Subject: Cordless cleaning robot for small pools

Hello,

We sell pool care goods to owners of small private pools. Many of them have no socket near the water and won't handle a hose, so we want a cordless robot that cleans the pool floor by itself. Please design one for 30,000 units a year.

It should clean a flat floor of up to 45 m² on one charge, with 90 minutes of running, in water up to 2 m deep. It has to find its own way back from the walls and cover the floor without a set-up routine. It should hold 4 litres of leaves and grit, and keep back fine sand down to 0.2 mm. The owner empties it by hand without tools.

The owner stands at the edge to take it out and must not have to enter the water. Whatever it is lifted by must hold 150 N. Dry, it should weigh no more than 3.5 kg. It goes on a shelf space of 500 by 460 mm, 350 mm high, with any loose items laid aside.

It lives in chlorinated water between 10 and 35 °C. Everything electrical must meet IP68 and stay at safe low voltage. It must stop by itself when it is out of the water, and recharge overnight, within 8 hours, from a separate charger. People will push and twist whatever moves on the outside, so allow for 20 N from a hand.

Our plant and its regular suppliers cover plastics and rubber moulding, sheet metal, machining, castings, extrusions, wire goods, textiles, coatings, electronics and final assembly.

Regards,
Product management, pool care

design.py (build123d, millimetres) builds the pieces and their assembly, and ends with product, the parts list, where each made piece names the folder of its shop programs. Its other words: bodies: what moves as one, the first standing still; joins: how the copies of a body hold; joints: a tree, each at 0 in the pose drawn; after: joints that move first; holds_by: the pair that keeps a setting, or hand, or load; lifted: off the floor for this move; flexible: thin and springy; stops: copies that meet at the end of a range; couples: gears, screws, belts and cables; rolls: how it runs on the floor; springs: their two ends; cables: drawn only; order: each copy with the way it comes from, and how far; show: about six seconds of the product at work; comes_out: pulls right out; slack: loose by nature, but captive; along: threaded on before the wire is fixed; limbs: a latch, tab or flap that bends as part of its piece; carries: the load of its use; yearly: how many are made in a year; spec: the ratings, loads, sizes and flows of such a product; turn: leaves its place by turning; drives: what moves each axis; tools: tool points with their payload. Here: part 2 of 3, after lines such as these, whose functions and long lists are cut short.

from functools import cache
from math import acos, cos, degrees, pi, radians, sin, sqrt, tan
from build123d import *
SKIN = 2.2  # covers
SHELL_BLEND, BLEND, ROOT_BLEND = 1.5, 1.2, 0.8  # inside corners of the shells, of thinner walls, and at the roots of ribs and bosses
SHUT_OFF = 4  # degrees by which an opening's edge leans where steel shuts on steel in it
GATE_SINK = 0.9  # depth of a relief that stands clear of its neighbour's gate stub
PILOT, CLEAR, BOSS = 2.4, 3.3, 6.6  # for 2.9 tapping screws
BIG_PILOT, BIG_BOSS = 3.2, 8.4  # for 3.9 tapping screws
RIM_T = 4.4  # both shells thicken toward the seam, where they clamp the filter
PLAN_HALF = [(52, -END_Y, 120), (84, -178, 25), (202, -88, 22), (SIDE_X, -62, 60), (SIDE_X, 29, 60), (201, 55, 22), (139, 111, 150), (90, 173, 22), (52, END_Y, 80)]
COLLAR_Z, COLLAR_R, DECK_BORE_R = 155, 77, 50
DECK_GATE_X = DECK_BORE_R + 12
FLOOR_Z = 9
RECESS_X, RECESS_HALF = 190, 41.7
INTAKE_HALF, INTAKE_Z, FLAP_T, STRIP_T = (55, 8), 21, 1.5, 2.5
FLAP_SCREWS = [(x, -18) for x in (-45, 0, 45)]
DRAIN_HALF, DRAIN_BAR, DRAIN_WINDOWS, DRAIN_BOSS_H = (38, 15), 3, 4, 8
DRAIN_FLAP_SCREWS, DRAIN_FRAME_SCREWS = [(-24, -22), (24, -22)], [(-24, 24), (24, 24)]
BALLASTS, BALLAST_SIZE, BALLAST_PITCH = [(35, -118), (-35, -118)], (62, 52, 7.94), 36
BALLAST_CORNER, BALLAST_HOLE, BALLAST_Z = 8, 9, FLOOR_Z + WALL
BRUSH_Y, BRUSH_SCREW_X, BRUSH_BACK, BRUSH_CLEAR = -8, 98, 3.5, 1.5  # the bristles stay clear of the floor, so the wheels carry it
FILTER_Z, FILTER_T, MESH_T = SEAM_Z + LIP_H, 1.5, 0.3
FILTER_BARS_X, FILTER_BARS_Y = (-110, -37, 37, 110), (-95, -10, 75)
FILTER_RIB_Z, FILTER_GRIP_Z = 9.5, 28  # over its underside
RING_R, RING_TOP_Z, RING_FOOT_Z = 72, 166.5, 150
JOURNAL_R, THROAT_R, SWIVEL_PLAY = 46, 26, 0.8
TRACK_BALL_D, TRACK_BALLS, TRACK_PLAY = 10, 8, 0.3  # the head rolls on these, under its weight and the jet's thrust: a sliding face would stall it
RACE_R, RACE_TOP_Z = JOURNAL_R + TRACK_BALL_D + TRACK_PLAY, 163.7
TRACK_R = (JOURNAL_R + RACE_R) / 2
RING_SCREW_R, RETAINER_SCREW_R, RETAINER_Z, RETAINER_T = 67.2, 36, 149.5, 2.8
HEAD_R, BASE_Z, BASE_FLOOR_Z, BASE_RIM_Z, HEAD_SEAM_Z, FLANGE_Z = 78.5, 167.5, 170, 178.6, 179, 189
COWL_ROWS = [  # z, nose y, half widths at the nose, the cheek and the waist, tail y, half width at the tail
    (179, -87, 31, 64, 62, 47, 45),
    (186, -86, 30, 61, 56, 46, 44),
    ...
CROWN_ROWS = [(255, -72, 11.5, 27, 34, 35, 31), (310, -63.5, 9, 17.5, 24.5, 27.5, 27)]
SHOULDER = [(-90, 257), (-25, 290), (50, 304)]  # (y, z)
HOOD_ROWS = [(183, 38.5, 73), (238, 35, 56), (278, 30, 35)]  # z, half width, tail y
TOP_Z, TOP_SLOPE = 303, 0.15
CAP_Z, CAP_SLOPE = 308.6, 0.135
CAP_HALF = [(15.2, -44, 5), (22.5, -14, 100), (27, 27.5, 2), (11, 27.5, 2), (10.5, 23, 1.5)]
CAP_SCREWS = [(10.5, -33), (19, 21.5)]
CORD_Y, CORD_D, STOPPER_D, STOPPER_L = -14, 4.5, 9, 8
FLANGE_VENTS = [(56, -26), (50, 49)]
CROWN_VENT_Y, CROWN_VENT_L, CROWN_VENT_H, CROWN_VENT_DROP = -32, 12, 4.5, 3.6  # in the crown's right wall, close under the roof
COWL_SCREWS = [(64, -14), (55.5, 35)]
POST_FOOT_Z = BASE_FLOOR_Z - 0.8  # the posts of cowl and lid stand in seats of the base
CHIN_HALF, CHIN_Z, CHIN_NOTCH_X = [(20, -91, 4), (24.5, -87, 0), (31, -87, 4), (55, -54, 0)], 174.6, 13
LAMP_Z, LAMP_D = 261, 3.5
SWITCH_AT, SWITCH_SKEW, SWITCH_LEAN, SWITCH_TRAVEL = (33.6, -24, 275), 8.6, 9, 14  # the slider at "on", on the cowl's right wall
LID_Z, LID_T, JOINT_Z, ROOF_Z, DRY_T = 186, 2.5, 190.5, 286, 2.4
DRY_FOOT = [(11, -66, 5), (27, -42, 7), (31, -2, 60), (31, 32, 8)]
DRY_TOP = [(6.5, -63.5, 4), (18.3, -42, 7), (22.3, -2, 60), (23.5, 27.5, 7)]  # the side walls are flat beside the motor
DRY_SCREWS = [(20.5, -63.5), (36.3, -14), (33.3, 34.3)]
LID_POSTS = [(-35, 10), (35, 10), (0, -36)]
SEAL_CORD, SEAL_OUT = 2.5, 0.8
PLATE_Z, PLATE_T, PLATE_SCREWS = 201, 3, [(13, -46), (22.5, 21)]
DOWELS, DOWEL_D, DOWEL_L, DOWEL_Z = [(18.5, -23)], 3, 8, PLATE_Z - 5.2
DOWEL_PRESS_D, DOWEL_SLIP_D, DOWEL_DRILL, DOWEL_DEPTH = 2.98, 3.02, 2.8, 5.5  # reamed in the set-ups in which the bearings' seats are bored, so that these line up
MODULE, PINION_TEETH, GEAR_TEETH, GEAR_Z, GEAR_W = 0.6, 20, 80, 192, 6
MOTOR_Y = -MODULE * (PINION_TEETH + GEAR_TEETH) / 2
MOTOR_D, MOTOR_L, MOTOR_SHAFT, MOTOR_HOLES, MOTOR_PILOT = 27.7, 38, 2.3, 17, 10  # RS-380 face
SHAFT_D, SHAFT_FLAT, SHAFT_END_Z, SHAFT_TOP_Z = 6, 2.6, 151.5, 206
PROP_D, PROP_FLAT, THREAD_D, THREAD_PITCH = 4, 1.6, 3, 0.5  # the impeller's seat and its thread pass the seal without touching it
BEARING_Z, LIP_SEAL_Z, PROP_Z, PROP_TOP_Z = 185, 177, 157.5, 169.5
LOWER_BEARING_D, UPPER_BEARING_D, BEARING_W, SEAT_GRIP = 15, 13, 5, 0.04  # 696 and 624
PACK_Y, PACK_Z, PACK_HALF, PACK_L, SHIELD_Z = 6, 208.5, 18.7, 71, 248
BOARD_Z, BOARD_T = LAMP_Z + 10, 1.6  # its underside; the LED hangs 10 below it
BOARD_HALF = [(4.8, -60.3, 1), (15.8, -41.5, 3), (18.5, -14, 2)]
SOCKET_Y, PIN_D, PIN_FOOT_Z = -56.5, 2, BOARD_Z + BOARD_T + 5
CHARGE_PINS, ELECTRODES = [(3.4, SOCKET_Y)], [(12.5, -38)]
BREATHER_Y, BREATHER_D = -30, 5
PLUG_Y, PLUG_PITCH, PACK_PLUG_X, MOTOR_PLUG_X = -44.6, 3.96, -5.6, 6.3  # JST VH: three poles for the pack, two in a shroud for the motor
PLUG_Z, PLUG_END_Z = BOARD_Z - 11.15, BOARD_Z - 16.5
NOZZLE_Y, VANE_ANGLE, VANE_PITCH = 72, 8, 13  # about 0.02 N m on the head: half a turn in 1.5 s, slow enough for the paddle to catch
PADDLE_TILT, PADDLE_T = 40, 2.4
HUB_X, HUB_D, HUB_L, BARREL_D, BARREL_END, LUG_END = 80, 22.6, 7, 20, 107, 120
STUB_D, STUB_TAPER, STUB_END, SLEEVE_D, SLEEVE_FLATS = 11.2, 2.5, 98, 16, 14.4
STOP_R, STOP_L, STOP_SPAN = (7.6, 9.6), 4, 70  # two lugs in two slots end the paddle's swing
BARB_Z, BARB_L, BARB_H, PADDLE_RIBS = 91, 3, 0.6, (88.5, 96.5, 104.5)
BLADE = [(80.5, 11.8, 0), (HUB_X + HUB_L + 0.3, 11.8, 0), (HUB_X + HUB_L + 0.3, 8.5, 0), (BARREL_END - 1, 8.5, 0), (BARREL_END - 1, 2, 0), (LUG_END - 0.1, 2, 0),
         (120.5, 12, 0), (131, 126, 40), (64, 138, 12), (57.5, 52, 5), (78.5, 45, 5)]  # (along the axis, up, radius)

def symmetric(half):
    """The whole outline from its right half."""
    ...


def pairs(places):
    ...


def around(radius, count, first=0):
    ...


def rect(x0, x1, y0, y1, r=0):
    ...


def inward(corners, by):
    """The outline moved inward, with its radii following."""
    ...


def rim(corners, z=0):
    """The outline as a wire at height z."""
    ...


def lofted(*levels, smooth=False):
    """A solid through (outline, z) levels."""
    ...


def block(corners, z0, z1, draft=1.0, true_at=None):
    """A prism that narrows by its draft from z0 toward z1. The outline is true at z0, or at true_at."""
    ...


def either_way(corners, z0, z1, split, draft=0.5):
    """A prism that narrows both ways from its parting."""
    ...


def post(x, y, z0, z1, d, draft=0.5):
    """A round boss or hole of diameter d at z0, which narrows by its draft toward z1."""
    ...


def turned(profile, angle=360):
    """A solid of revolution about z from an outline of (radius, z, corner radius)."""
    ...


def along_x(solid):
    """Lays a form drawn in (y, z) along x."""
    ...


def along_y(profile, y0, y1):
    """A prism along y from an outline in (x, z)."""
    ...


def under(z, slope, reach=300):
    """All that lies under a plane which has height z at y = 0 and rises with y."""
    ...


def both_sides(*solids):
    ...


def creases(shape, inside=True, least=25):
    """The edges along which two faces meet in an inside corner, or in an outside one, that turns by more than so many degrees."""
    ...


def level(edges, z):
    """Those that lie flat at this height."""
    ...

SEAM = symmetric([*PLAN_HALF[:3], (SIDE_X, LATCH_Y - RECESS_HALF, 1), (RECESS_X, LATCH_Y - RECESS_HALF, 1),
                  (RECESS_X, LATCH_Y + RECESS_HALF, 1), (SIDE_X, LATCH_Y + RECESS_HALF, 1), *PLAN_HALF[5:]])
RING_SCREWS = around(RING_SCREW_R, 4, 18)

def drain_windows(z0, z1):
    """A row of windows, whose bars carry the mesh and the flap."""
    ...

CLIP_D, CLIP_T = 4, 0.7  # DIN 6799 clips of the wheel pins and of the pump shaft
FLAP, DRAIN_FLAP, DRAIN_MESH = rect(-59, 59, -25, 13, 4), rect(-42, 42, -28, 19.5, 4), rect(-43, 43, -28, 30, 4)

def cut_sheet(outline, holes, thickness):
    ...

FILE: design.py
def clamp_strip(length, holes):
    with BuildPart() as strip:
        with BuildSketch(), Locations((0, holes[0][1])):
            SlotOverall(length, 10)
        extrude(amount=STRIP_T, taper=2)
        with Locations(*[(x, y, STRIP_T) for x, y in holes]):
            Hole(CLEAR / 2)
    return strip.part


def make_intake_flap():
    return cut_sheet(FLAP, FLAP_SCREWS, FLAP_T)


def make_flap_strip():
    return clamp_strip(112, FLAP_SCREWS)


def make_drain_flap():
    """Under the floor: the pump sucks it shut, and the water in the bin opens it."""
    return cut_sheet(DRAIN_FLAP, DRAIN_FLAP_SCREWS, FLAP_T)


def make_drain_strip():
    return clamp_strip(78, DRAIN_FLAP_SCREWS)


def make_drain_mesh():
    """Of the filter's fabric, with 0.15 mm openings, so that no sand leaves with the water."""
    return cut_sheet(DRAIN_MESH, DRAIN_FLAP_SCREWS + DRAIN_FRAME_SCREWS, MESH_T)


def make_drain_frame():
    """Clamps the drain's mesh on the floor, and takes its four screws."""
    screws = DRAIN_FLAP_SCREWS + DRAIN_FRAME_SCREWS
    with BuildPart() as frame:
        add(block(DRAIN_MESH, 0, STRIP_T, 2))
        add([post(x, y, 1, DRAIN_BOSS_H + 1.5, BOSS) for x, y in screws])
        add([*drain_windows(0, STRIP_T), *(post(x, y, 0, DRAIN_BOSS_H, PILOT) for x, y in screws)], mode=Mode.SUBTRACT)
    return frame.part


def make_ballast():
    with BuildPart() as ballast:
        with BuildSketch():
            RectangleRounded(*BALLAST_SIZE[:2], BALLAST_CORNER)
            with GridLocations(BALLAST_PITCH, 0, 2, 1):
                Circle(BALLAST_HOLE / 2, mode=Mode.SUBTRACT)
        extrude(amount=BALLAST_SIZE[2])
    return ballast.part


def make_brush():
    """Bought strip brush; origin on the top of its back."""
    with BuildPart() as brush:
        with BuildSketch():
            SlotOverall(2 * BRUSH_SCREW_X + 10, 9)
            with GridLocations(2 * BRUSH_SCREW_X, 0, 2, 1):
                Circle(CLEAR / 2, mode=Mode.SUBTRACT)
        extrude(amount=-BRUSH_BACK)
        with BuildSketch(Plane.XY.offset(-BRUSH_BACK)), GridLocations(6, 0, 30, 1):
            Circle(1.6)
        extrude(amount=-(FLOOR_Z - BRUSH_BACK - BRUSH_CLEAR))
    return brush.part


MESH = inward(symmetric([*PLAN_HALF[:2], (RECESS_X, -97, 14), (RECESS_X, 65, 14), *PLAN_HALF[6:]]), 8)


def make_filter_frame():
    """Origin: under its flange, which lies 2.3 wide on the lower shell's lip. The suction presses the mesh against the bars."""
    with BuildPart() as frame:
        add(block(inward(SEAM, 2.1), 0, FILTER_T, 3))
        add(block(inward(MESH, 5), -1, 3, 0), mode=Mode.SUBTRACT)
        add(block(inward(SEAM, RIM_T + 0.6), 0.5, -4, 5) - block(inward(SEAM, RIM_T + 2.6), 1, -5, -1))  # skirt, which centres it
        bars = [rect(x - 3, x + 3, -200, 200) for x in FILTER_BARS_X] + [rect(-220, 220, y - 3, y + 3) for y in FILTER_BARS_Y]
        add([block(bar, 0, FILTER_T, 0) & block(inward(MESH, 1), -1, 3, 0) for bar in bars])
        # ribs, which fall away under the grip pockets, and two finger grips on the middle one
        crest = along_y(symmetric([(RECESS_X, 0, 0), (RECESS_X, 2.5, 0), (120, FILTER_RIB_Z, 0)]), -200, 200) & block(inward(MESH, 1), 0.5, 12, 20)
        add([block(inward(bar, 1.9), 0.5, 12, 0.7) & crest for bar in bars])
        grip = along_y([(-24, 1, 0), (24, 1, 0), (17, FILTER_GRIP_Z, 8), (-17, FILTER_GRIP_Z, 8)], -3, 3) & block(rect(-30, 30, -1.1, 1.1), 0.5, 30, 0.7)
        with Locations(*[(x, FILTER_BARS_Y[1]) for x in FILTER_BARS_X[1:3]]):
            add([grip, post(0, 0, 0.5, FILTER_GRIP_Z, 4.6, 0.7)])
        add(block(MESH, 0, MESH_T, 0), mode=Mode.SUBTRACT)
    return frame.part


def make_filter_mesh():
    with BuildPart() as mesh:
        extrude(Face(rim(MESH)), MESH_T, dir=(0, 0, 1))
    return mesh.part


# ================================================================ swivel
RETAINER_SCREWS = around(RETAINER_SCREW_R, 3, 90)
TRACK_Z = BASE_Z - TRACK_BALL_D


def ring_notches():
    """Arches through which grit is rinsed out from under the head."""
    ends = block(rect(RING_R - 4.5, RING_R + 3, -10, 10), 149, 162, SHUT_OFF, COLLAR_Z)
    wide = along_x(block([(-5.5, 150, 0), (5.5, 150, 0), (3.6, 161, 2.5), (-3.6, 161, 2.5)], RING_R - 6, RING_R + 5, 0)) & ends
    narrow = along_x(block([(-2.8, 150, 0), (2.8, 150, 0), (1.8, 160, 1.5), (-1.8, 160, 1.5)], RING_R - 6, RING_R + 5, 0)) & ends
    return [wide.rotate(Axis.Z, 48 + 90 * k) for k in range(4)] + [narrow.rotate(Axis.Z, first + 90 * k) for first in (3, 33) for k in range(4)]


def make_swivel_ring():
    bore, web = JOURNAL_R + SWIVEL_PLAY, TRACK_Z
    with BuildPart() as ring:
        with BuildSketch(Plane.XZ):
            Polygon((bore - 0.15, RING_FOOT_Z), (DECK_BORE_R - 0.6, RING_FOOT_Z), (DECK_BORE_R - 0.3, COLLAR_Z), (RING_R, COLLAR_Z), (RING_R - 0.2, RING_TOP_Z),
                    (RING_R - 2.3, RING_TOP_Z), (RING_R - 2.5, web), (RACE_R + 2.4, web), (RACE_R + 2.3, RACE_TOP_Z), (RACE_R + 0.02, RACE_TOP_Z), (RACE_R - 0.06, web),
                    (bore + 0.5, web), (bore, web - 0.5), align=None)
        revolve(axis=Axis.Z)
        fillet(level(creases(ring.part), web), BLEND)
        fillet(level(creases(ring.part), COLLAR_Z), ROOT_BLEND)
        add([post(x, y, web - 1, 164, BOSS) for x, y in RING_SCREWS])
        add([post(x, y, COLLAR_Z, 162.5, PILOT) for x, y in RING_SCREWS] + ring_notches(), mode=Mode.SUBTRACT)
        # whichever way it is screwed on, a relief lies over the stub of the deck's sprue
        add([post(x, y, COLLAR_Z, COLLAR_Z + GATE_SINK, 8, 30) for x, y in around(DECK_GATE_X, len(RING_SCREWS))], mode=Mode.SUBTRACT)
        with PolarLocations(RING_R - 1, 4, 33):  # a nick in the rim over every other narrow arch
            add(block(rect(-3, 3, -1.8, 1.8), RING_TOP_Z - 1.2, RING_TOP_Z, -2), mode=Mode.SUBTRACT)
    return ring.part


POCKET_D, POCKET_H, CAGE_T, CAGE_R = TRACK_BALL_D + 0.3, 3.5, 3.3, RACE_R + 3.5
TRACK_PLACES = around(TRACK_R, TRACK_BALLS)


def make_ball_cage():
    """Lies on the ring's race."""
    with BuildPart() as cage:
        with BuildSketch():
            Circle(CAGE_R)
            Circle(JOURNAL_R + 1.5, mode=Mode.SUBTRACT)
        extrude(amount=CAGE_T)
        lane = turned([(JOURNAL_R + 2.1, -POCKET_H, 0), (RACE_R - 2.1, -POCKET_H, 0), (RACE_R - 2, 0, 0), (JOURNAL_R + 2, 0, 0)])
        add([post(x, y, 0, -POCKET_H, POCKET_D + 3.4, 1) & lane for x, y in TRACK_PLACES])
        add([post(x, y, CAGE_T, -POCKET_H, POCKET_D, -0.6) for x, y in TRACK_PLACES], mode=Mode.SUBTRACT)
    return cage.part


def make_swivel_ball():
    with BuildPart() as ball:
        Sphere(TRACK_BALL_D / 2)
    return ball.part


def make_swivel_retainer():
    """A disc under the ring's hub, with a finger guard over the pump's eye. Origin on its top.."""
    with BuildPart() as retainer:
        with BuildSketch():
            Circle(DECK_BORE_R - 0.7)
            Circle(THROAT_R, mode=Mode.SUBTRACT)
            Circle(16.5)
            Circle(14.5, mode=Mode.SUBTRACT)
            Circle(5.5)
            with PolarLocations(16, 8):
                Rectangle(23, 2)
            with Locations(*RETAINER_SCREWS):
                Circle(CLEAR / 2, mode=Mode.SUBTRACT)
        extrude(amount=-RETAINER_T)
        with BuildSketch():  # spigot, which enters the head's journal
            Circle(JOURNAL_R - 2.5)
            Circle(JOURNAL_R - 4.3, mode=Mode.SUBTRACT)
        extrude(amount=2)
    return retainer.part


# ================================================================ head
def at_paddle(solid):
    """Lays a form drawn along z on the paddle's axis, which points to -x."""
    return solid.moved(Location(Plane((0, 0, BASE_Z), x_dir=(0, 1, 0), z_dir=(-1, 0, 0))))


def stop_sector(play, z0, start, span):
    """A stop lug of the paddle, or with play the slot in which it runs."""
    inner, outer, end = STOP_R[0] - play, STOP_R[1] + play, HUB_X + STOP_L + 2 * play
    return turned([(inner, z0, 0), (outer, z0, 0), (outer - 0.08, end, 0), (inner + 0.08, end, 0)], span).rotate(Axis.Z, start)


def nozzle_gap(z0, z1):
    return block(rect(-THROAT_R - 2.4, THROAT_R + 2.4, 60, 90), z0, z1, -SHUT_OFF)


def make_head_base():
    with BuildPart() as base:
        add(turned([(THROAT_R, RETAINER_Z, 0), (THROAT_R + 2.1, RETAINER_Z, 0), (THROAT_R + 2.5, BASE_Z, 0), (JOURNAL_R - 2.5, BASE_Z, 0),
                    (JOURNAL_R - 2.3, RETAINER_Z, 0), (JOURNAL_R - 0.17, RETAINER_Z, 0), (JOURNAL_R, BASE_Z, 0), (HEAD_R - 0.6, BASE_Z, 1.2),
                    (HEAD_R, BASE_RIM_Z, 0), (HEAD_R - 2.4, BASE_RIM_Z, 0), (HEAD_R - 2.9, BASE_FLOOR_Z, 0), (THROAT_R + 0.2, BASE_FLOOR_Z, 0)]))
        add(block(symmetric(CHIN_HALF), BASE_RIM_Z, CHIN_Z, 8) - post(0, 0, BASE_Z, HEAD_SEAM_Z, 2 * HEAD_R - 2.4, 0))  # chin under the cowl's nose
        # bosses and holes
        add([post(x, y, BASE_Z + 1, RETAINER_Z, BOSS) for x, y in RETAINER_SCREWS])
        fillet(level(creases(base.part), BASE_Z) + level(creases(base.part), BASE_FLOOR_Z), BLEND)
        add(nozzle_gap(BASE_FLOOR_Z, 185), mode=Mode.SUBTRACT)
        add([post(x, y, *ends) for x, y in RETAINER_SCREWS for ends in ((RETAINER_Z, RETAINER_Z + 11.5, PILOT), (BASE_FLOOR_Z, RETAINER_Z + 13, CLEAR))], mode=Mode.SUBTRACT)
        add([post(x, y, BASE_Z, BASE_FLOOR_Z, CLEAR, 0) for x, y in LID_POSTS + pairs(COWL_SCREWS)], mode=Mode.SUBTRACT)
        add([post(x, y, POST_FOOT_Z, BASE_FLOOR_Z, d, -15) for places, d in ((LID_POSTS, BOSS + 0.1), (pairs(COWL_SCREWS), BOSS - 0.15)) for x, y in places], mode=Mode.SUBTRACT)
        # the paddle's boss, with its stub axle and stop lugs
        add(at_paddle(post(0, 0, HEAD_R - 3, HUB_X, 22, 2)) - block(rect(-HEAD_R + 2.7, 0, -20, 20), 150, 185, 1, BASE_Z))
        add([at_paddle(post(0, 0, HUB_X, STUB_END, STUB_D, STUB_TAPER)), at_paddle(post(0, 0, HUB_X, HUB_X + 1.2, STUB_D + 1.2, 30))])
        add([at_paddle(stop_sector(0, HUB_X - 1, middle - STOP_SPAN / 2, STOP_SPAN)) for middle in (0, 180)])
        add(at_paddle(post(0, 0, STUB_END, HUB_X - 3.5, BIG_PILOT)), mode=Mode.SUBTRACT)  # the screw runs through the stub's root
    return base.part


DUCT_ROOF_Y = 33


def duct_outline(r, end):
    return [(-r, -r, r - 0.2), (r, -r, r - 0.2), (r, end, 0), (-r, end, 0)]


def make_pump_duct():
    """The chamber over the impeller and its nozzle. The vanes aim the jet aside, which turns the head.."""
    with BuildPart() as duct:
        add(block(duct_outline(THROAT_R + 2.2, NOZZLE_Y), BASE_FLOOR_Z, LID_Z, 0.8))
        add(block(duct_outline(THROAT_R + 0.2, 90), BASE_FLOOR_Z, LID_Z - 1.8, 0.8), mode=Mode.SUBTRACT)
        add(block(duct_outline(THROAT_R + 0.2, DUCT_ROOF_Y), LID_Z - 2, LID_Z, 0.8, BASE_FLOOR_Z), mode=Mode.SUBTRACT)
        add([block(rect(-0.8, 0.8, -10, 10, 0.6), LID_Z - 1, BASE_FLOOR_Z, 0.5).moved(Pos(x, NOZZLE_Y - 10) * Rot(Z=-VANE_ANGLE)) for x in (-VANE_PITCH, 0, VANE_PITCH)])
        # three eyes, through which the lid's posts pass
        for x, y in LID_POSTS:
            arm = rect(THROAT_R + 1, abs(x) + 5.5, y - 5.5, y + 5.5, 1) if x else rect(-5.5, 5.5, y - 5.5, -THROAT_R - 0.6, 1)
            eye = block(arm, BASE_FLOOR_Z, BASE_FLOOR_Z + 2)
            add(eye.mirror(Plane.YZ) if x < 0 else eye)
            add(post(x, y, BASE_FLOOR_Z, BASE_FLOOR_Z + 2, BOSS + 0.2, 0), mode=Mode.SUBTRACT)
    return duct.part


def evenly(rows, count):
    """The rows at even steps of their first column: a loft through uneven sections bulges."""
    out = []
    for k in range(count):
        z = rows[0][0] + (rows[-1][0] - rows[0][0]) * k / (count - 1)
        a, b = next((a, b) for a, b in zip(rows, rows[1:]) if z <= b[0])
        out.append([u + (v - u) * (z - a[0]) / (b[0] - a[0]) for u, v in zip(a, b)])
    return out


def cowl_outline(nose_y, nose, cheek_half, waist, tail_y, tail):
    return symmetric([(nose, nose_y, 4), (cheek_half, -42, 60), (waist, 5, 90), (tail, tail_y, 6)])


@cache
def cowl_form(inset):
    """The cowl as one solid, or the room inside it."""
    low = 1 if inset else 0
    # the room's rows lie a little lower, which keeps the wall in the flare
    levels = [(inward(cowl_outline(*sizes), 0.93 * inset), z - 0.7 * inset) for z, *sizes in evenly(COWL_ROWS, 17)]
    (y0, z0), (y1, z1), (y2, z2) = [(y, z - 1.1 * inset) for y, z in SHOULDER]
    shoulder = Wire([Edge.make_three_point_arc((y0, z0), (y1, z1), (y2, z2)), *Wire.make_polygon([(y2, z2), (y2, 170), (y0, 170), (y0, z0)], close=False).edges()])
    with BuildPart() as form:
        add(lofted(*levels, smooth=True))
        add(along_x(Solid.extrude(Face(shoulder).moved(Pos(0, 0, -90)), (0, 0, 180))), mode=Mode.INTERSECT)
        fillet(form.faces().sort_by(Axis.Z)[-1].edges(), BLEND if inset else 1.8)
        add(lofted(*((inward(cowl_outline(*sizes), inset), z) for z, *sizes in CROWN_ROWS)) & under(TOP_Z - inset, TOP_SLOPE))
        if inset:
            fillet(form.faces().sort_by(Axis.Z)[-1].edges(), BLEND)
        add(turned([(0, HEAD_SEAM_Z - low, 0), (HEAD_R - inset, HEAD_SEAM_Z - low, 0), (HEAD_R - 0.7 - inset, FLANGE_Z - inset, 2.8 - inset), (0, FLANGE_Z + 2 - inset, 0)]))
        add(lofted(*((inward(rect(-half, half, 10, tail_y, 8), 1.1 * inset), z) for z, half, tail_y in HOOD_ROWS)) & post(0, 0, 184, 300, 2 * (HEAD_R - 0.9 - inset), 0))
        if not inset:  # small blends at the feet of crown, flanks and hood
            fillet(creases(form.part), ROOT_BLEND)
    return form.part


def top_z(y):
    return TOP_Z + TOP_SLOPE * y


SOCKET = rect(-7.6, 7.6, SOCKET_Y - 4.5, SOCKET_Y + 4.5, 4.2)
ANCHOR_Z, ROOF_RIB_Z = 296, 287
# The switch: x along its travel, y up the wall, z out of it.
SWITCH_PLACE = Pos(SWITCH_AT) * Rot(Z=-SWITCH_SKEW) * Rot(Y=-SWITCH_LEAN) * Location(Plane.YZ)
SLIDER_HALF, SLIDER_Z, SLIDER_T, SLIDER_STEM, SLIDER_SCREW_X = 9, -SKIN - 0.3, 1.8, (5, 2.2), -2
KNOB_Z, KNOB_SEAT_Z, KNOB_TOP_Z = 0.2, 1, 2.4
DETENT_AT, DETENT_H, DETENT_ROOT_X, DETENT_SLIT_Y = (7.3, -8.7), 1.3, -6, -6
MAGNET_D, MAGNET_L, MAGNET_X = 5, 5, 4.5


def cowl_windows():
    """Openings that the cavity's steel forms: the lamp's notch, the water slots under the tab, the ways for socket and cord, and air vents."""
    slots = [block(rect(x - 1, x + 1, -70, -62.5), 288, 300, -2) for x in (-1.9, 1.9)]
    return [block(rect(-2.5, 2.5, -85, -71, 2.2), LAMP_Z - 4, 280, -1), *slots, block(inward(SOCKET, -0.4), 288, 300, -1),
            post(0, CORD_Y, TOP_Z, ANCHOR_Z, CORD_D + 0.9), *(post(x, y, 196, 184, 2.8) for x, y in pairs(FLANGE_VENTS))]


def switch_openings():
    """The slot, whose ends stop the slider, and a hole for its detent at "on" and at "off"."""
    x, y = SLIDER_STEM
    front, back, *detents = ((SWITCH_PLACE * Pos(at)).position for at in ((-x - 0.03, y + 0.15, 0), (x + SWITCH_TRAVEL + 0.03, -y - 0.15, -SKIN),
                                                                          *((DETENT_AT[0] + way, DETENT_AT[1], -SKIN) for way in (0, SWITCH_TRAVEL))))
    return [along_x(block(rect(front.Y, back.Y, back.Z, front.Z), 29, 45, -0.6)), *(along_x(post(p.Y, p.Z, p.X - 1, 45, 3, -0.6)) for p in detents)]


def crown_vent():
    """Lets the air out from under the roof, so that the water reaches the electrodes.."""
    front, back, sill = CROWN_VENT_Y - CROWN_VENT_L / 2, CROWN_VENT_Y + CROWN_VENT_L / 2, CROWN_VENT_DROP + CROWN_VENT_H
    return along_x(block([(y, top_z(y) - drop, 1) for y, drop in ((front, sill), (back, sill), (back, CROWN_VENT_DROP), (front, CROWN_VENT_DROP))], 17, 45, -0.6))


def cowl_notches():
    """Open toward the base: the nozzle's mouth, four slots for a lever and two notches in the nose's lip."""
    return [nozzle_gap(LID_Z + 0.2, 175), *(block(rect(HEAD_R - 4, HEAD_R + 2, -4, 4), HEAD_SEAM_Z - 1, HEAD_SEAM_Z + 1.2, 2).rotate(Axis.Z, a) for a in (-152, -28, 28, 152)),
            *both_sides(block(rect(CHIN_NOTCH_X - 2.5, CHIN_NOTCH_X + 2.5, -93, -83), HEAD_SEAM_Z - 1, HEAD_SEAM_Z + 1.6, 10))]


def cowl_room():
    """The room in the cowl, less the bosses for the cap's screws and two ribs that carry the pull of the cord's stopper.."""
    with BuildPart() as room:
        add(cowl_form(SKIN))
        add([block(rect(-40, 40, y - 1.1, y + 1.1), TOP_Z, ROOF_RIB_Z) for y in (CORD_Y - 6.2, CORD_Y + 6.2)], mode=Mode.SUBTRACT)
        add([post(x, y, top_z(y) - 1.2, top_z(y) - 9.5, 6) for x, y in pairs(CAP_SCREWS)], mode=Mode.SUBTRACT)
        fillet([e for e in creases(room.part, inside=False, least=40) if e.center().Z > ROOF_RIB_Z + 0.1], ROOT_BLEND)
    return room.part


def make_cowl():
    with BuildPart() as cowl:
        add([cowl_form(0), block(symmetric([CHIN_HALF[0], (32, -80, 0)]), HEAD_SEAM_Z, 184, 38)])
        add(cowl_room(), mode=Mode.SUBTRACT)
        # bosses for the base's screws, the seat of the stopper and a pin for the tab
        add([*(post(x, y, FLANGE_Z - 1, POST_FOOT_Z, BOSS) for x, y in pairs(COWL_SCREWS)),
             block(rect(-5.5, 5.5, CORD_Y - 6, CORD_Y + 6), TOP_Z, ANCHOR_Z) & under(TOP_Z - 1, TOP_SLOPE), post(0, TAB_PIN_Y, top_z(TAB_PIN_Y) - 1, top_z(TAB_PIN_Y) + 3, TAB_PIN_D)])
        fillet([e for e in creases(cowl.part) if e.is_closed and e.center().Z < FLANGE_Z], ROOT_BLEND)
        add([*(post(x, y, POST_FOOT_Z, FLANGE_Z - 2.5, PILOT) for x, y in pairs(COWL_SCREWS)), *(post(x, y, top_z(y) + 1, top_z(y) - 7.8, PILOT) for x, y in pairs(CAP_SCREWS)),
             *cowl_windows(), *cowl_notches(), *switch_openings(), crown_vent()], mode=Mode.SUBTRACT)
    return cowl.part


def make_switch_slider():
    """Inside the cowl. At "on" it holds the magnet before the reed switch; the nub on its spring arm keeps it at either end.."""
    x, y = SLIDER_STEM
    back, low = SLIDER_Z - SLIDER_T, 2 * DETENT_AT[1] - DETENT_SLIT_Y + 1
    with BuildPart() as slider:
        with BuildSketch(Plane.XY.offset(SLIDER_Z)):
            add(Face(rim(rect(-SLIDER_HALF, SLIDER_HALF, low, 6, 1))))
            add(Face(rim(rect(DETENT_ROOT_X, SLIDER_HALF + 2, DETENT_SLIT_Y - 1, DETENT_SLIT_Y + 0.2, 0.5))), mode=Mode.SUBTRACT)
        extrude(amount=-SLIDER_T)
        add([block(rect(-x, x, -y, y, 0.6), SLIDER_Z, KNOB_SEAT_Z, 0.5), post(*DETENT_AT, SLIDER_Z, SLIDER_Z + DETENT_H, 3, 42), post(MAGNET_X, 0, back, back - MAGNET_L - 0.4, MAGNET_D + 3, 1)])
        add([post(SLIDER_SCREW_X, 0, KNOB_SEAT_Z, back, 1.8), post(MAGNET_X, 0, back, back - MAGNET_L, MAGNET_D - 0.1, 0),
             post(MAGNET_X, 0, back - MAGNET_L - 0.4, back - MAGNET_L, MAGNET_D + 0.4, 32)], mode=Mode.SUBTRACT)
    return slider.part


def make_switch_knob():
    """Outside the cowl, screwed on the slider's stem.."""
    x, y = SLIDER_STEM
    with BuildPart() as knob:
        add(block(rect(-SLIDER_HALF, SLIDER_HALF, -5, 5, 2.5), KNOB_Z, KNOB_TOP_Z, 5))
        with Locations((-6, 0), (2, 0), (6, 0)):
            add(block(rect(-0.9, 0.9, -4, 4, 0.6), KNOB_TOP_Z, KNOB_TOP_Z + 1.9, 5))
        add([block(rect(-x - 0.1, x + 0.1, -y - 0.1, y + 0.1, 0.6), KNOB_SEAT_Z, KNOB_Z, -10), post(SLIDER_SCREW_X, 0, KNOB_SEAT_Z, KNOB_TOP_Z, 2.5, 0)], mode=Mode.SUBTRACT)
    return knob.part


STEM_HALF, STEM_T, NECK_HALF, TAB_ROOT_Y, TAB_HEAD_Y, TAB_NOSE_Y = 3.2, 4.2, 1.8, -22, -51, -67
TAB_PIN_Y, TAB_PIN_D = -24, 2.2


def cap_seat_z(y):
    return top_z(y) + 2.4


def cap_openings():
    """The slot for the tab's stem, the cord's hole and four counterbored holes."""
    slot = block(rect(-STEM_HALF - 0.3, STEM_HALF + 0.3, -60, TAB_ROOT_Y - 5.5), 292, 315, -0.5)
    return [slot, post(0, CORD_Y, 316, 303, CORD_D + 0.9), *(post(x, y, 316, cap_seat_z(y), 6.4, 1) + post(x, y, cap_seat_z(y), top_z(y) - 1, CLEAR) for x, y in pairs(CAP_SCREWS))]


def make_top_cap():
    """Its roof keeps the root of the port tab on the cowl's pin."""
    outline = symmetric(CAP_HALF)
    with BuildPart() as cap:
        add(block(outline, 290, 320, 2, TOP_Z))
        add(under(CAP_Z, CAP_SLOPE), mode=Mode.INTERSECT)
        fillet(cap.faces().sort_by(Axis.Z)[-1].edges(), 1.2)
        add(block(inward(outline, 1.8), 289, 320, 2, TOP_Z) & under(CAP_Z - 2, CAP_SLOPE), mode=Mode.SUBTRACT)
        add([post(x, y, CAP_Z + CAP_SLOPE * y - 1.3, 290, 8.6, 1) for x, y in pairs(CAP_SCREWS)])
        add(block(rect(-STEM_HALF - 0.2, STEM_HALF + 0.2, TAB_ROOT_Y - 6, CORD_Y), 300, 315, -0.5) - under(CAP_Z - 0.7, CAP_SLOPE), mode=Mode.SUBTRACT)  # shallow way to the cord
        add(under(TOP_Z, TOP_SLOPE), mode=Mode.SUBTRACT)
        add(cap_openings(), mode=Mode.SUBTRACT)
    return cap.part


SOCKET_TOP_Z, SOCKET_T, TAB_PLUG_Z = 293.5, 1.3, 289.2
BEAD_Z, BEAD_SQUEEZE = (290.4, 292.3), 0.35


def make_port_tab():
    """Plugs the charging socket. Its thin neck lets the plug find the socket."""
    head = symmetric([(8.5, TAB_NOSE_Y, 3), (12.5, TAB_HEAD_Y, 2)])
    with BuildPart() as tab:
        add(block(head, 288, 305, 3, top_z(TAB_HEAD_Y)))
        add(under(TOP_Z + STEM_T + 0.6, TOP_SLOPE), mode=Mode.INTERSECT)
        fillet(tab.faces().sort_by(Axis.Z)[-1].edges(), 1.2)
        add(post(0, TAB_NOSE_Y, top_z(TAB_NOSE_Y) + 2.8, 305, 2.4, -10), mode=Mode.SUBTRACT)  # nick for a fingernail
        stem = [rect(-NECK_HALF, NECK_HALF, TAB_HEAD_Y - 3, CAP_HALF[0][1] + 1), rect(-STEM_HALF, STEM_HALF, CAP_HALF[0][1], TAB_ROOT_Y - 1), rect(-5.5, 5.5, TAB_ROOT_Y - 4.5, TAB_ROOT_Y + 0.5, 1)]
        add([block(outline, 290, 310, 0.5, TOP_Z) & under(TOP_Z + STEM_T, TOP_SLOPE) for outline in stem])
        add(under(TOP_Z, TOP_SLOPE), mode=Mode.SUBTRACT)
        # plug with two sealing beads and a hole over each pin
        root, crest = inward(SOCKET, SOCKET_T + 0.4), inward(SOCKET, SOCKET_T - BEAD_SQUEEZE - 0.05)
        add([block(inward(SOCKET, SOCKET_T + 0.15), 296.5, TAB_PLUG_Z, 1), *(lofted((root, z - 0.9), (crest, z), (root, z + 0.9)) for z in BEAD_Z)])
        add([*(post(x, y, TAB_PLUG_Z, SOCKET_TOP_Z - 1.5, PIN_D + 0.8, 2) for x, y in pairs(CHARGE_PINS)), post(0, TAB_PIN_Y, 297, 306, TAB_PIN_D + 0.1)], mode=Mode.SUBTRACT)
    return tab.part


def make_magnet():
    with BuildPart() as magnet:
        Cylinder(MAGNET_D / 2, MAGNET_L, align=(Align.CENTER, Align.CENTER, Align.MIN))
    return magnet.part

# ================================================================ dry housing
DRY, PINS = symmetric(DRY_FOOT), pairs(CHARGE_PINS + ELECTRODES)
PIN_CORD, PIN_GLAND_D, PIN_SEAL_H = 1.5, 4.25, 2  # squeezed by 25 %


def make_dry_housing():
    top = symmetric(DRY_TOP)
    with BuildPart() as housing:
        add(lofted((DRY, JOINT_Z), (top, ROOF_Z)))
        add(block(inward(DRY, -4.4), JOINT_Z, JOINT_Z + 3))
        fillet(creases(housing.part) + level(housing.edges(), ROOF_Z), BLEND)
        add([post(x, y, JOINT_Z, JOINT_Z + 12, BOSS + 0.4, 1) for x, y in pairs(DRY_SCREWS)])
        add(lofted((inward(DRY, DRY_T), JOINT_Z), (inward(top, DRY_T - 0.2), ROOF_Z - DRY_T)), mode=Mode.SUBTRACT)
        fillet(level(creases(housing.part), ROOF_Z - DRY_T), BLEND)
        add(block(inward(DRY, DRY_T - 0.5), JOINT_Z, JOINT_Z + 1, 45), mode=Mode.SUBTRACT)  # lead-in, which clears the root of the lid's spigot
        add([post(x, y, JOINT_Z, JOINT_Z + 10, PILOT) for x, y in pairs(DRY_SCREWS)], mode=Mode.SUBTRACT)
        # charging socket, and the seats of the four pins with their O-rings
        add(block(SOCKET, ROOF_Z - 1, SOCKET_TOP_Z, 0.5))
        add([block(inward(SOCKET, SOCKET_T), ROOF_Z, SOCKET_TOP_Z, -0.5), block(inward(SOCKET, SOCKET_T), SOCKET_TOP_Z - 0.5, SOCKET_TOP_Z, -35)], mode=Mode.SUBTRACT)
        add(block(rect(-0.55, 0.55, SOCKET_Y - 3.7, SOCKET_Y - 1.9), ROOF_Z - 1, TAB_PLUG_Z - 0.3))  # key: the charger's plug fits one way
        add([boss for x, y in PINS for boss in (post(x, y, ROOF_Z - 1, PIN_FOOT_Z + 0.9, 5), post(x, y, ROOF_Z - 2, ROOF_Z - 3.8, 8, 43))])
        add([seat for x, y in PINS for seat in (post(x, y, PIN_FOOT_Z, ROOF_Z, PIN_D - 0.03, 0), post(x, y, ROOF_Z - PIN_SEAL_H, ROOF_Z, PIN_GLAND_D, 0))], mode=Mode.SUBTRACT)
        add(post(0, BREATHER_Y, ROOF_Z - DRY_T, ROOF_Z, BREATHER_D, 0), mode=Mode.SUBTRACT)  # under the breather's patch
        # seat of the light pipe
        add(lamp_seat(70), mode=Mode.SUBTRACT)
    return housing.part


LAMP_PLACE, LAMP_SEAT_Y = Pos(0, 0, LAMP_Z) * Rot(X=90), 63.8


def lamp_seat(out):
    return (post(0, 0, 61, LAMP_SEAT_Y, LAMP_D + 0.06, 0) + post(0, 0, LAMP_SEAT_Y, out, 6.1, -2)).moved(LAMP_PLACE)


def make_light_pipe():
    """Origin on its shoulder. The LED shines straight into its inner end."""
    with BuildPart() as pipe:
        add([post(0, 0, 0, -2.2, LAMP_D), post(0, 0, 0, 1.5, 6, 3), post(0, 0, 1.5, 6.5, LAMP_D + 0.3, 2)])
    return pipe.part


def make_breather():
    """Bought: keeps the water out, and lets gas from the cells escape."""
    with BuildPart() as patch:
        Cylinder(6.35, 0.3, align=(Align.CENTER, Align.CENTER, Align.MIN))
    return patch.part


PIN_L, PIN_COLLAR, PIN_NOSE, PIN_KNURL = ROOF_Z - PIN_FOOT_Z, (5, 1), 3.5, (-7, -3)
CONTACT_L, CONTACT_W, CONTACT_T = 4.6, 2, 0.15


def make_spring_contact():
    """Bought; 6 high when free, and pressed down to 5 by its pin. Origin under the middle of its foot."""
    height, end = PIN_FOOT_Z - BOARD_Z - BOARD_T + 0.3, CONTACT_L / 2
    with BuildPart() as contact:
        add(along_x(block(rect(-end, end + 3, 0, height, 1.2), -CONTACT_W / 2, CONTACT_W / 2, 0)))
        add(along_x(block(inward(rect(-end, end + 3, 0, height, 1.2), CONTACT_T), -CONTACT_W, CONTACT_W, 0)), mode=Mode.SUBTRACT)
        split(bisect_by=Plane.XZ.offset(-end))
    return contact.part


def make_pin_seal():
    with BuildPart() as ring:
        Torus((PIN_D + PIN_CORD) / 2, PIN_CORD / 2)
    return ring.part


def make_contact_pin():
    """Origin under its collar, which shuts its O-ring in. Its knurled shank is pressed into the roof."""
    with BuildPart() as pin:
        with BuildSketch(Plane.XZ):
            Polygon(*CONTACT_PIN, align=None)
        revolve(axis=Axis.Z)
    return pin.part


CONTACT_PIN = [(0, -PIN_L), (PIN_D / 2 - 0.2, -PIN_L), (PIN_D / 2, -PIN_L + 0.4), (PIN_D / 2, 0), (PIN_COLLAR[0] / 2, 0), (PIN_COLLAR[0] / 2, PIN_COLLAR[1]),
               (PIN_D / 2, PIN_COLLAR[1]), (PIN_D / 2, PIN_COLLAR[1] + PIN_NOSE - 0.4), (PIN_D / 2 - 0.3, PIN_COLLAR[1] + PIN_NOSE), (0, PIN_COLLAR[1] + PIN_NOSE)]


def bearing_seat(d, z0, z1, bored):
    """Bored 0.04 tight; before that it is moulded with stock and draft."""
    return post(0, 0, z0, z1, d - SEAT_GRIP, 0) if bored else post(0, 0, z0, z1, d - 0.6, -0.7)


def dowel_cores(end):
    """The dowels' holes as they are moulded."""
    return [post(x, y, PLATE_Z, end, DOWEL_D - 0.6) for x, y in pairs(DOWELS)]


def make_housing_lid(bored=True):
    top = LID_Z + LID_T
    with BuildPart() as lid:
        add(block(inward(DRY, -4.4), JOINT_Z, LID_Z))
        add([post(x, y, JOINT_Z, LID_Z, BOSS + 0.8, 1) for x, y in pairs(DRY_SCREWS)] + [post(x, y, JOINT_Z, POST_FOOT_Z, BOSS + 0.3) for x, y in LID_POSTS])
        # a spigot locates the housing, and keeps the lid flat between its screws
        add(block(inward(DRY, DRY_T + 0.2), JOINT_Z, JOINT_Z + 6, 4.5))
        fillet(level(creases(lid.part), JOINT_Z), 0.6)
        # groove of the seal ring, and the floor inside it
        groove = block(inward(DRY, -SEAL_OUT - 1.65), top, JOINT_Z + 1, -2) - block(inward(DRY, -SEAL_OUT + 1.65), top - 1, JOINT_Z + 2, 2, top)
        add(groove, mode=Mode.SUBTRACT)
        fillet(level(creases(lid.part), top), 0.6)
        add(block([(x, y, max(r, 1.5)) for x, y, r in inward(DRY, DRY_T + 2.05)], top, JOINT_Z + 7, -0.7), mode=Mode.SUBTRACT)
        # seats of the lip seal (6 x 16 x 6) and the 696 bearing
        add([post(0, 0, LID_Z + 1, LIP_SEAL_Z, 21.4, 1), post(0, 0, top - 1, BEARING_Z + 5, 21, 1)])
        fillet(level(creases(lid.part), top) + level(creases(lid.part), LID_Z).sort_by(SortBy.LENGTH)[-1:], BLEND)
        add([post(0, 0, BEARING_Z - 2, LIP_SEAL_Z, 15.85, -0.6), bearing_seat(LOWER_BEARING_D, BEARING_Z, JOINT_Z, bored), post(0, 0, BEARING_Z - 2, BEARING_Z, 12.4, 5)], mode=Mode.SUBTRACT)
        add([post(0, 0, LIP_SEAL_Z, LIP_SEAL_Z + 1.6, 17, 20), post(0, 0, BEARING_Z + 5, BEARING_Z + 4.2, LOWER_BEARING_D + 1, 35)], mode=Mode.SUBTRACT)
        add([post(x, y, top - 1, PLATE_Z, 6.2) for x, y in pairs(PLATE_SCREWS + DOWELS)])
        add(dowel_cores(top + 0.5), mode=Mode.SUBTRACT)
        if bored:
            add([post(x, y, PLATE_Z, PLATE_Z - depth, d, 0) for x, y in pairs(DOWELS) for d, depth in ((DOWEL_PRESS_D, DOWEL_DEPTH), (DOWEL_DRILL, DOWEL_DEPTH + 0.5))], mode=Mode.SUBTRACT)
        add([post(x, y, PLATE_Z, top + 0.5, PILOT) for x, y in pairs(PLATE_SCREWS)] + [post(x, y, POST_FOOT_Z, LID_Z + 0.5, PILOT) for x, y in LID_POSTS], mode=Mode.SUBTRACT)
        add([post(x, y, JOINT_Z, LID_Z, CLEAR) for x, y in pairs(DRY_SCREWS)], mode=Mode.SUBTRACT)
    return lid.part


def make_seal_ring():
    """An O-ring as it lies in the lid's groove."""
    path = rim(inward(DRY, -SEAL_OUT))
    with BuildPart() as ring:
        with BuildSketch(Plane(path @ 0, z_dir=path % 0)):
            Circle(SEAL_CORD / 2)
        sweep(path=path)
    return ring.part


def pack_outline(grown=0):
    return rect(-PACK_HALF - grown, PACK_HALF + grown, PACK_Y - PACK_HALF - grown, PACK_Y + PACK_HALF + grown, 9.3 + grown)


def make_gear_plate(bored=True):
    top = PLATE_Z + PLATE_T
    with BuildPart() as plate:
        add(block(symmetric([(15, -51, 4), (22.5, -39, 10), (26.3, 0, 30), (26.3, 27, 5)]), PLATE_Z, top))
        # cradle of the battery pack; its front wall rises as a shield against the motor's heat
        add(block(pack_outline(1.8), top - 1, PACK_Z + 14, 0.7) - block(pack_outline(0.1), top - 2, PACK_Z + 15, -0.5))
        add([block(rect(-PACK_HALF - 1, PACK_HALF + 1, y - 0.8, y + 0.8), top - 1, PACK_Z) for y in (PACK_Y - 9.3, PACK_Y + 9.3)])
        add(block(rect(-12, 12, PACK_Y - PACK_HALF - 2.3, PACK_Y - PACK_HALF - 0.1), top - 1, SHIELD_Z, 0.55))
        # seat of the 624 bearing
        add(post(0, 0, top - 1, PACK_Z, 17.6, 1))
        fillet(level(creases(plate.part), top), ROOT_BLEND)
        add([bearing_seat(UPPER_BEARING_D, PLATE_Z + BEARING_W, PLATE_Z, bored), post(0, 0, PLATE_Z, PACK_Z, 9.5, 0), post(0, 0, PLATE_Z, PLATE_Z + 0.6, 13.8, 45)], mode=Mode.SUBTRACT)
        # RS-380 face
        add([post(0, MOTOR_Y, PLATE_Z, top, MOTOR_PILOT + 0.1, 0)] + [post(x, y, PLATE_Z, top, 2.8, 0) for x, y in MOTOR_SCREWS], mode=Mode.SUBTRACT)
        add([post(x, y, PLATE_Z, top, CLEAR, 0) for x, y in pairs(PLATE_SCREWS)], mode=Mode.SUBTRACT)
        add([post(x, y, PLATE_Z, top, DOWEL_SLIP_D, 0) for x, y in pairs(DOWELS)] if bored else dowel_cores(top), mode=Mode.SUBTRACT)
    return plate.part


MOTOR_SCREWS = pairs([(MOTOR_HOLES / 2, MOTOR_Y)])


SPREADER_T, SPREADER_Z, WING_HALF, WING_BEND, WING_R = 1.9, PLATE_Z + PLATE_T, 12, 95.2, 2
WING_X, WING_Y, WING_SKEW = 23.25, -28, 5.7
WING_PLACE = Pos(WING_X, WING_Y) * Rot(Z=-WING_SKEW)  # the outer corner of the lower bend: the wing lies along the housing's wall
WING_L = (BOARD_Z - SPREADER_Z) / sin(radians(WING_BEND))
WING_TIP = Vector(WING_L, 0).rotate(Axis.Z, WING_BEND)  # the outer corner of the upper bend, from which a ledge turns in under the board
WING_SETBACK, LEDGE_SETBACK = ((WING_R + SPREADER_T) * tan(radians(angle / 2)) for angle in (WING_BEND, 180 - WING_BEND))
LEDGE_L, LEDGE_HOLE_AT, LEDGE_HOLE = 10.5, 6.8, 1.8
BOARD_SCREWS = pairs([tuple((WING_PLACE * Pos(WING_TIP.X - LEDGE_HOLE_AT, 0)).position)[:2]])
SPREADER_HOLES = [(0, MOTOR_Y, MOTOR_PILOT + 0.2), *((x, y, 2.8) for x, y in MOTOR_SCREWS)]


def spreader_outline(reach):
    """The flat sheet, out to this distance along each wing."""
    ends = [(WING_PLACE * Pos(x, y)).position for x, y in ((-WING_SETBACK - 3, -WING_HALF), (reach, -WING_HALF), (reach, WING_HALF), (-WING_SETBACK - 3, WING_HALF))]
    return symmetric([(8, MOTOR_Y - 12.5, 0), *((p.X, p.Y, 0) for p in ends), (8, MOTOR_Y + 13.5, 0)])


def make_heat_spreader():
    """Clamped under the motor's face; it leads the motor's 5 W through two gap pads to the wet wall. Origin under it.
    The board is screwed on its ledges, and holds the wings apart against the pads."""
    foot, tip = (SPREADER_T * tan(radians(angle / 2)) for angle in (WING_BEND, 180 - WING_BEND))
    x, z = WING_TIP.X, WING_TIP.Y
    wing = [(-WING_SETBACK - 1, 0, 0), (0, 0, WING_R + SPREADER_T), (x, z, WING_R + SPREADER_T), (x - LEDGE_L, z, 0),
            (x - LEDGE_L, z - SPREADER_T, 0), (x - tip, z - SPREADER_T, WING_R), (-foot, SPREADER_T, WING_R), (-WING_SETBACK - 1, SPREADER_T, 0)]
    with BuildPart() as spreader:
        with BuildSketch():
            add(Face(rim(spreader_outline(-WING_SETBACK - 0.5))))
            for hole_x, hole_y, d in SPREADER_HOLES:
                with Locations((hole_x, hole_y)):
                    Circle(d / 2, mode=Mode.SUBTRACT)
        extrude(amount=SPREADER_T)
        add(both_sides(along_y(wing, -WING_HALF, WING_HALF).moved(WING_PLACE)))
        with Locations(*[(*at, z) for at in BOARD_SCREWS]):
            Hole(LEDGE_HOLE / 2, SPREADER_T + 1)
    return spreader.part


def make_gap_pad():
    """Bought; 2 thick, squeezed to 1.5 as the tapered housing goes on."""
    with BuildPart() as pad:
        Box(2, 2 * WING_HALF, 60, align=(Align.MIN, Align.CENTER, Align.MIN))
    return pad.part


def gear_outline(teeth, backlash):
    """Involute teeth of 20 degrees, the first on +x."""
    pitch = MODULE * teeth / 2
    base, tip, root = pitch * cos(radians(20)), pitch + MODULE, pitch - 1.25 * MODULE

    def half_angle(r):
        involute = lambda a: tan(a) - a
        return (pi * MODULE / 2 - backlash) / (2 * pitch) + involute(radians(20)) - involute(acos(min(base / r, 1)))

    edges = []
    for k in range(teeth):
        def point(r, side, tooth=k):
            a = 2 * pi * tooth / teeth + side * half_angle(r)
            return r * cos(a), r * sin(a)

        edges += [Edge.make_three_point_arc(point(root, -1), point(pitch, -1), point(tip, -1)), Edge.make_line(point(tip, -1), point(tip, 1)),
                  Edge.make_three_point_arc(point(tip, 1), point(pitch, 1), point(root, 1)), Edge.make_line(point(root, 1), point(root, -1, k + 1))]
    return Face(Wire(edges))


def flatted_bore(d, flat, z0, z1):
    """The shaft's section at its flats. It fits in the middle, and opens by its draft toward both ends."""
    middle, play = (z0 + z1) / 2, 0.04
    return [post(0, 0, middle, end, d + play, -0.6) & block(rect(-flat - play / 2, flat + play / 2, -5, 5), middle, end, -0.6) for end in (z0, z1)]


CLIP_Z, JOURNAL_Z = BEARING_Z + BEARING_W, PLATE_Z - 0.3  # the shaft floats by 0.3, so the screws can't pinch its bearings
GEAR_FOOT_Z, GEAR_TOP_Z = CLIP_Z + 1.4, JOURNAL_Z - 0.2


def make_gear_wheel():
    with BuildPart() as gear:
        extrude(gear_outline(GEAR_TEETH, 0.1).moved(Pos(0, 0, GEAR_Z)), GEAR_W, dir=(0, 0, 1))
        for face, web in ((GEAR_Z, GEAR_Z + 2), (GEAR_Z + GEAR_W, GEAR_Z + GEAR_W - 2)):
            add(post(0, 0, face, web, 42, 3) - post(0, 0, web, face, 11, 3), mode=Mode.SUBTRACT)
        add([post(0, 0, GEAR_Z + 1, GEAR_FOOT_Z, 10, 1), post(0, 0, GEAR_Z + GEAR_W - 1, GEAR_TOP_Z, 9.6, 1)])
        add(flatted_bore(SHAFT_D, SHAFT_FLAT, GEAR_FOOT_Z, GEAR_TOP_Z), mode=Mode.SUBTRACT)
    return gear.part


def make_pinion():
    with BuildPart() as pinion:
        extrude(gear_outline(PINION_TEETH, 0.06), GEAR_W + 1, dir=(0, 0, 1))
        add(post(0, 0, 0, GEAR_W + 1, MOTOR_SHAFT - 0.02, 0), mode=Mode.SUBTRACT)
    return pinion.part


JOURNAL_D, SHAFT_STEP_Z, THREAD_END_Z = 4, PROP_Z + 1.8, PROP_Z + 0.7
SHOULDER_Z, SHOULDER_D, LEAD_IN = PROP_TOP_Z + 0.8, 5.2, 1.5  # a steel washer lies between shoulder and impeller; the taper over it leads into the seal
SHAFT = [(0, SHAFT_END_Z), (THREAD_D / 2 - 0.4, SHAFT_END_Z), (THREAD_D / 2, SHAFT_END_Z + 0.4), (THREAD_D / 2, SHAFT_STEP_Z), (PROP_D / 2 - 0.3, SHAFT_STEP_Z), (PROP_D / 2, SHAFT_STEP_Z + 0.3),
         (PROP_D / 2, SHOULDER_Z), (SHOULDER_D / 2, SHOULDER_Z), (SHAFT_D / 2, SHOULDER_Z + LEAD_IN),
         (SHAFT_D / 2, CLIP_Z), (CLIP_D / 2, CLIP_Z), (CLIP_D / 2, CLIP_Z + CLIP_T + 0.05), (SHAFT_D / 2, CLIP_Z + CLIP_T + 0.05), (SHAFT_D / 2, JOURNAL_Z), (JOURNAL_D / 2, JOURNAL_Z),
         (JOURNAL_D / 2, SHAFT_TOP_Z - 0.4), (JOURNAL_D / 2 - 0.3, SHAFT_TOP_Z), (0, SHAFT_TOP_Z)]
SHAFT_FLATS = [(PROP_FLAT, SHAFT_STEP_Z - 1, SHOULDER_Z - 0.4), (SHAFT_FLAT, GEAR_FOOT_Z, JOURNAL_Z)]


def make_pump_shaft():
    with BuildPart() as shaft:
        with BuildSketch(Plane.XZ):
            Polygon(*SHAFT, align=None)
        revolve(axis=Axis.Z)
        add(both_sides(*(block(rect(flat, 5, -5, 5), z0, z1, 0) for flat, z0, z1 in SHAFT_FLATS)), mode=Mode.SUBTRACT)
    return shaft.part


BLADES, BLADE_SWEEP, BLADE_RISE, BLADE_T = 4, 70, 4, 1.7


def impeller_blade(inner=4.5, outer=THROAT_R - 0.8):
    section = Wire.make_polygon([(inner, 0, 0), (outer, 0, 0), (outer, 0, BLADE_T), (inner, 0, BLADE_T)])
    return Solid.make_loft([section.moved(Pos(0, 0, PROP_Z + 2 + BLADE_RISE * k / 4) * Rot(Z=BLADE_SWEEP * k / 4)) for k in range(5)])


def make_impeller():
    """A right-handed screw: turned clockwise from above, it lifts the water."""
    with BuildPart() as impeller:
        middle = (PROP_Z + PROP_TOP_Z) / 2
        add([post(0, 0, middle, end, 11, 1) for end in (PROP_Z, PROP_TOP_Z)])
        with PolarLocations(0, BLADES):
            add(impeller_blade())
        add(flatted_bore(PROP_D, PROP_FLAT, PROP_Z, PROP_TOP_Z), mode=Mode.SUBTRACT)
    return impeller.part


def make_motor_case():
    """RS-380; origin on its face, the shaft points to -z."""
    with BuildPart() as case:
        add([post(0, 0, 0, MOTOR_L, MOTOR_D, 0), post(0, 0, 0, -2.4, MOTOR_PILOT, 0), post(0, 0, MOTOR_L, MOTOR_L + 3, 9, 0)])
        add([block(rect(x - 0.3, x + 0.3, -1.4, 1.4), MOTOR_L, MOTOR_L + 5, 0) for x in (-11, 11)])
        add([post(0, 0, -3, MOTOR_L + 1, MOTOR_SHAFT + 0.06, 0), post(0, 0, 5, MOTOR_L - 5, 18, 0)], mode=Mode.SUBTRACT)
        add([post(x, 0, 0, 4, 2.5, 0) for x, _ in MOTOR_SCREWS], mode=Mode.SUBTRACT)
    return case.part


def make_motor_rotor():
    with BuildPart() as rotor:
        add([post(0, 0, -13.7, MOTOR_L + 0.5, MOTOR_SHAFT, 0), post(0, 0, 5.1, MOTOR_L - 5.1, 17.2, 0)])
    return rotor.part


def make_battery_pack():
    """Four 18650 cells and their protection board in a shrink sleeve; origin under its middle."""
    with BuildPart() as pack:
        with BuildSketch():
            with GridLocations(PACK_HALF, PACK_HALF, 2, 2):
                Circle(PACK_HALF / 2 - 0.02)
            Rectangle(2 * PACK_HALF - 3, PACK_HALF)
            Rectangle(PACK_HALF, 2 * PACK_HALF - 3)
        extrude(amount=PACK_L)
    return pack.part


PAD, PAD_T = rect(-15, 15, -14, 14, 5), 6  # squeezed to 4 between pack and roof


def make_pack_pad():
    with BuildPart() as pad:
        with BuildSketch():
            add(Face(rim(PAD)))
        extrude(amount=PAD_T)
    return pad.part


def make_plug(poles):
    """A JST VHR plug."""
    # only what stands out of the board's header is drawn
    with BuildPart() as plug:
        with BuildSketch():
            with Locations((0, 1.1)):
                Rectangle(poles * PLUG_PITCH - 0.06, 6.4)
            with Locations((0, -3.3)):
                Rectangle(3.8, 2.6)
            with GridLocations(PLUG_PITCH, 0, poles, 1):
                Rectangle(2.6, 2.6, mode=Mode.SUBTRACT)
        extrude(amount=PLUG_END_Z - PLUG_Z)
    return plug.part


BOARD_HOLE = 2.4


def make_board():
    with BuildPart() as board:
        with BuildSketch():
            add(Face(rim(symmetric(BOARD_HALF))))
            with Locations(*BOARD_SCREWS):
                Circle(BOARD_HOLE / 2, mode=Mode.SUBTRACT)
            with Locations((MOTOR_PLUG_X - PLUG_PITCH / 2 - 1.5, PLUG_Y - 3.4)):  # for the peg of the motor's header
                Circle(1.45 / 2, mode=Mode.SUBTRACT)
        extrude(amount=BOARD_T)
    return board.part


# ================================================================ paddle: z along its axis, -y toward the blade, +x the way it is laid back
def sleeve_section(z0, z1, play):
    """The hub's sleeve with its two key flats."""
    half = (SLEEVE_FLATS + play) / 2
    return post(0, 0, z0, z1, SLEEVE_D + play, 0.6) & block(rect(-10, 10, -half, half), z0, z1, 0.6)


def barb_window():
    return along_x(block(rect(-2.3, 2.3, BARB_Z - 0.25, BARB_Z + BARB_L + 0.3), 5, 12, -1))


def make_paddle_hub():
    root = SLEEVE_D / 2 - 1
    barb = [(root, BARB_Z, 0), (SLEEVE_D / 2 + BARB_H, BARB_Z, 0), (SLEEVE_D / 2 + BARB_H, BARB_Z + 0.6, 0), (root + 0.7, BARB_Z + BARB_L, 0), (root, BARB_Z + BARB_L, 0)]
    with BuildPart() as hub:
        add([post(0, 0, HUB_X + 0.3, HUB_X + HUB_L, HUB_D, 1), sleeve_section(HUB_X + HUB_L, STUB_END - 0.3, 0), along_y(barb, -2, 2)])
        add([post(0, 0, HUB_X, STUB_END, STUB_D + 0.5, STUB_TAPER), post(0, 0, HUB_X, HUB_X + 1.4, STUB_D + 1.8, 30)], mode=Mode.SUBTRACT)
        # a slot for each stop lug, and between them two that core the collar
        for turn in (0, 180):
            add(stop_sector(0.3, HUB_X, turn - PADDLE_TILT - STOP_SPAN / 2, STOP_SPAN + PADDLE_TILT), mode=Mode.SUBTRACT)
            add(stop_sector(0.3, HUB_X, turn + STOP_SPAN / 2 + 22, 136 - STOP_SPAN - PADDLE_TILT), mode=Mode.SUBTRACT)
    return hub.part


def paddle_socket():
    return sleeve_section(HUB_X + HUB_L, BARREL_END - 2.5, 0.15)


# The lug clears a stop peg while the blade is upright. Laid back, its hook hangs 4.6 behind the peg with a plumb face, which can't ride over it.
LUG_NOTCH = [(1.8, 1.1, 0), (5.6, -2.1, 0), (9.2, 2.2, 0)]
LUG = [(-4.2, -6.5, 0.5), (0, -9.5, 0), (0.9, -4.6, 0), (9.7, -4.2, 0.5), (9.7, 2.2, 0), *LUG_NOTCH[::-1]]


def make_paddle():
    """Its blade floats it upright. Laid back by the water, the lug at the end of its barrel dips behind a stop peg."""
    barrel = [(0, HUB_X + HUB_L, 0), (BARREL_D / 2, HUB_X + HUB_L, 0), (BARREL_D / 2, BARREL_END - 0.3, 0.8), (0, BARREL_END, 0)]
    quarter = [(0, -9.9, 0), (9.6, -9, 6), (9.6, -2.5, 0), (0, -2.5, 0)]
    with BuildPart() as paddle:
        with BuildSketch(Plane((-PADDLE_T / 2, 0, 0), x_dir=(0, 0, 1), z_dir=(1, 0, 0))):
            add(Face(rim(BLADE)))
        extrude(amount=PADDLE_T)
        add(turned(barrel))
        add(block(LUG, BARREL_END - 1, LUG_END + 1, 0) & along_x(either_way(rect(-12, 12, 100, LUG_END), -12, 12, 0, 1)))
        add(block(quarter, LUG_END - 3, LUG_END + 1, 0) & along_x(block(rect(-12, 12, LUG_END - 2.2, LUG_END), 0, 12)))
        add(along_x(block(rect(-11.6, -9, HUB_X + HUB_L + 0.3, HUB_X + HUB_L + 6.5), 0, -3.6, 3)))  # block at the blade's root
        # ribs on the back, and the socket with the window into which the hub's barb clicks
        rib = [(0, -125, 0), (1.3, -125, 0), (6.5, -75, 60), (9.6, -20, 40), (9.6, -2, 0), (0, -2, 0)]
        add([block(rib, z - 2, z + 2, 0) & along_x(block(rect(-130, 0, z - 1.15, z + 1.15), -1, 12, 0.7)) for z in PADDLE_RIBS])
        add([paddle_socket(), barb_window()], mode=Mode.SUBTRACT)
    return paddle.part


# ================================================================ float and ball
def triangle(radius, cut=0):
    """Equilateral, a corner on +y, the tips cut off by so much."""
    corners = []
    for k in range(3):
        for side in (-1, 1) if cut else (0,):
            tip = Vector(-side * cut * tan(radians(30)), radius - cut).rotate(Axis.Z, 120 * k)
            corners.append((tip.X, tip.Y, 1))
    return corners
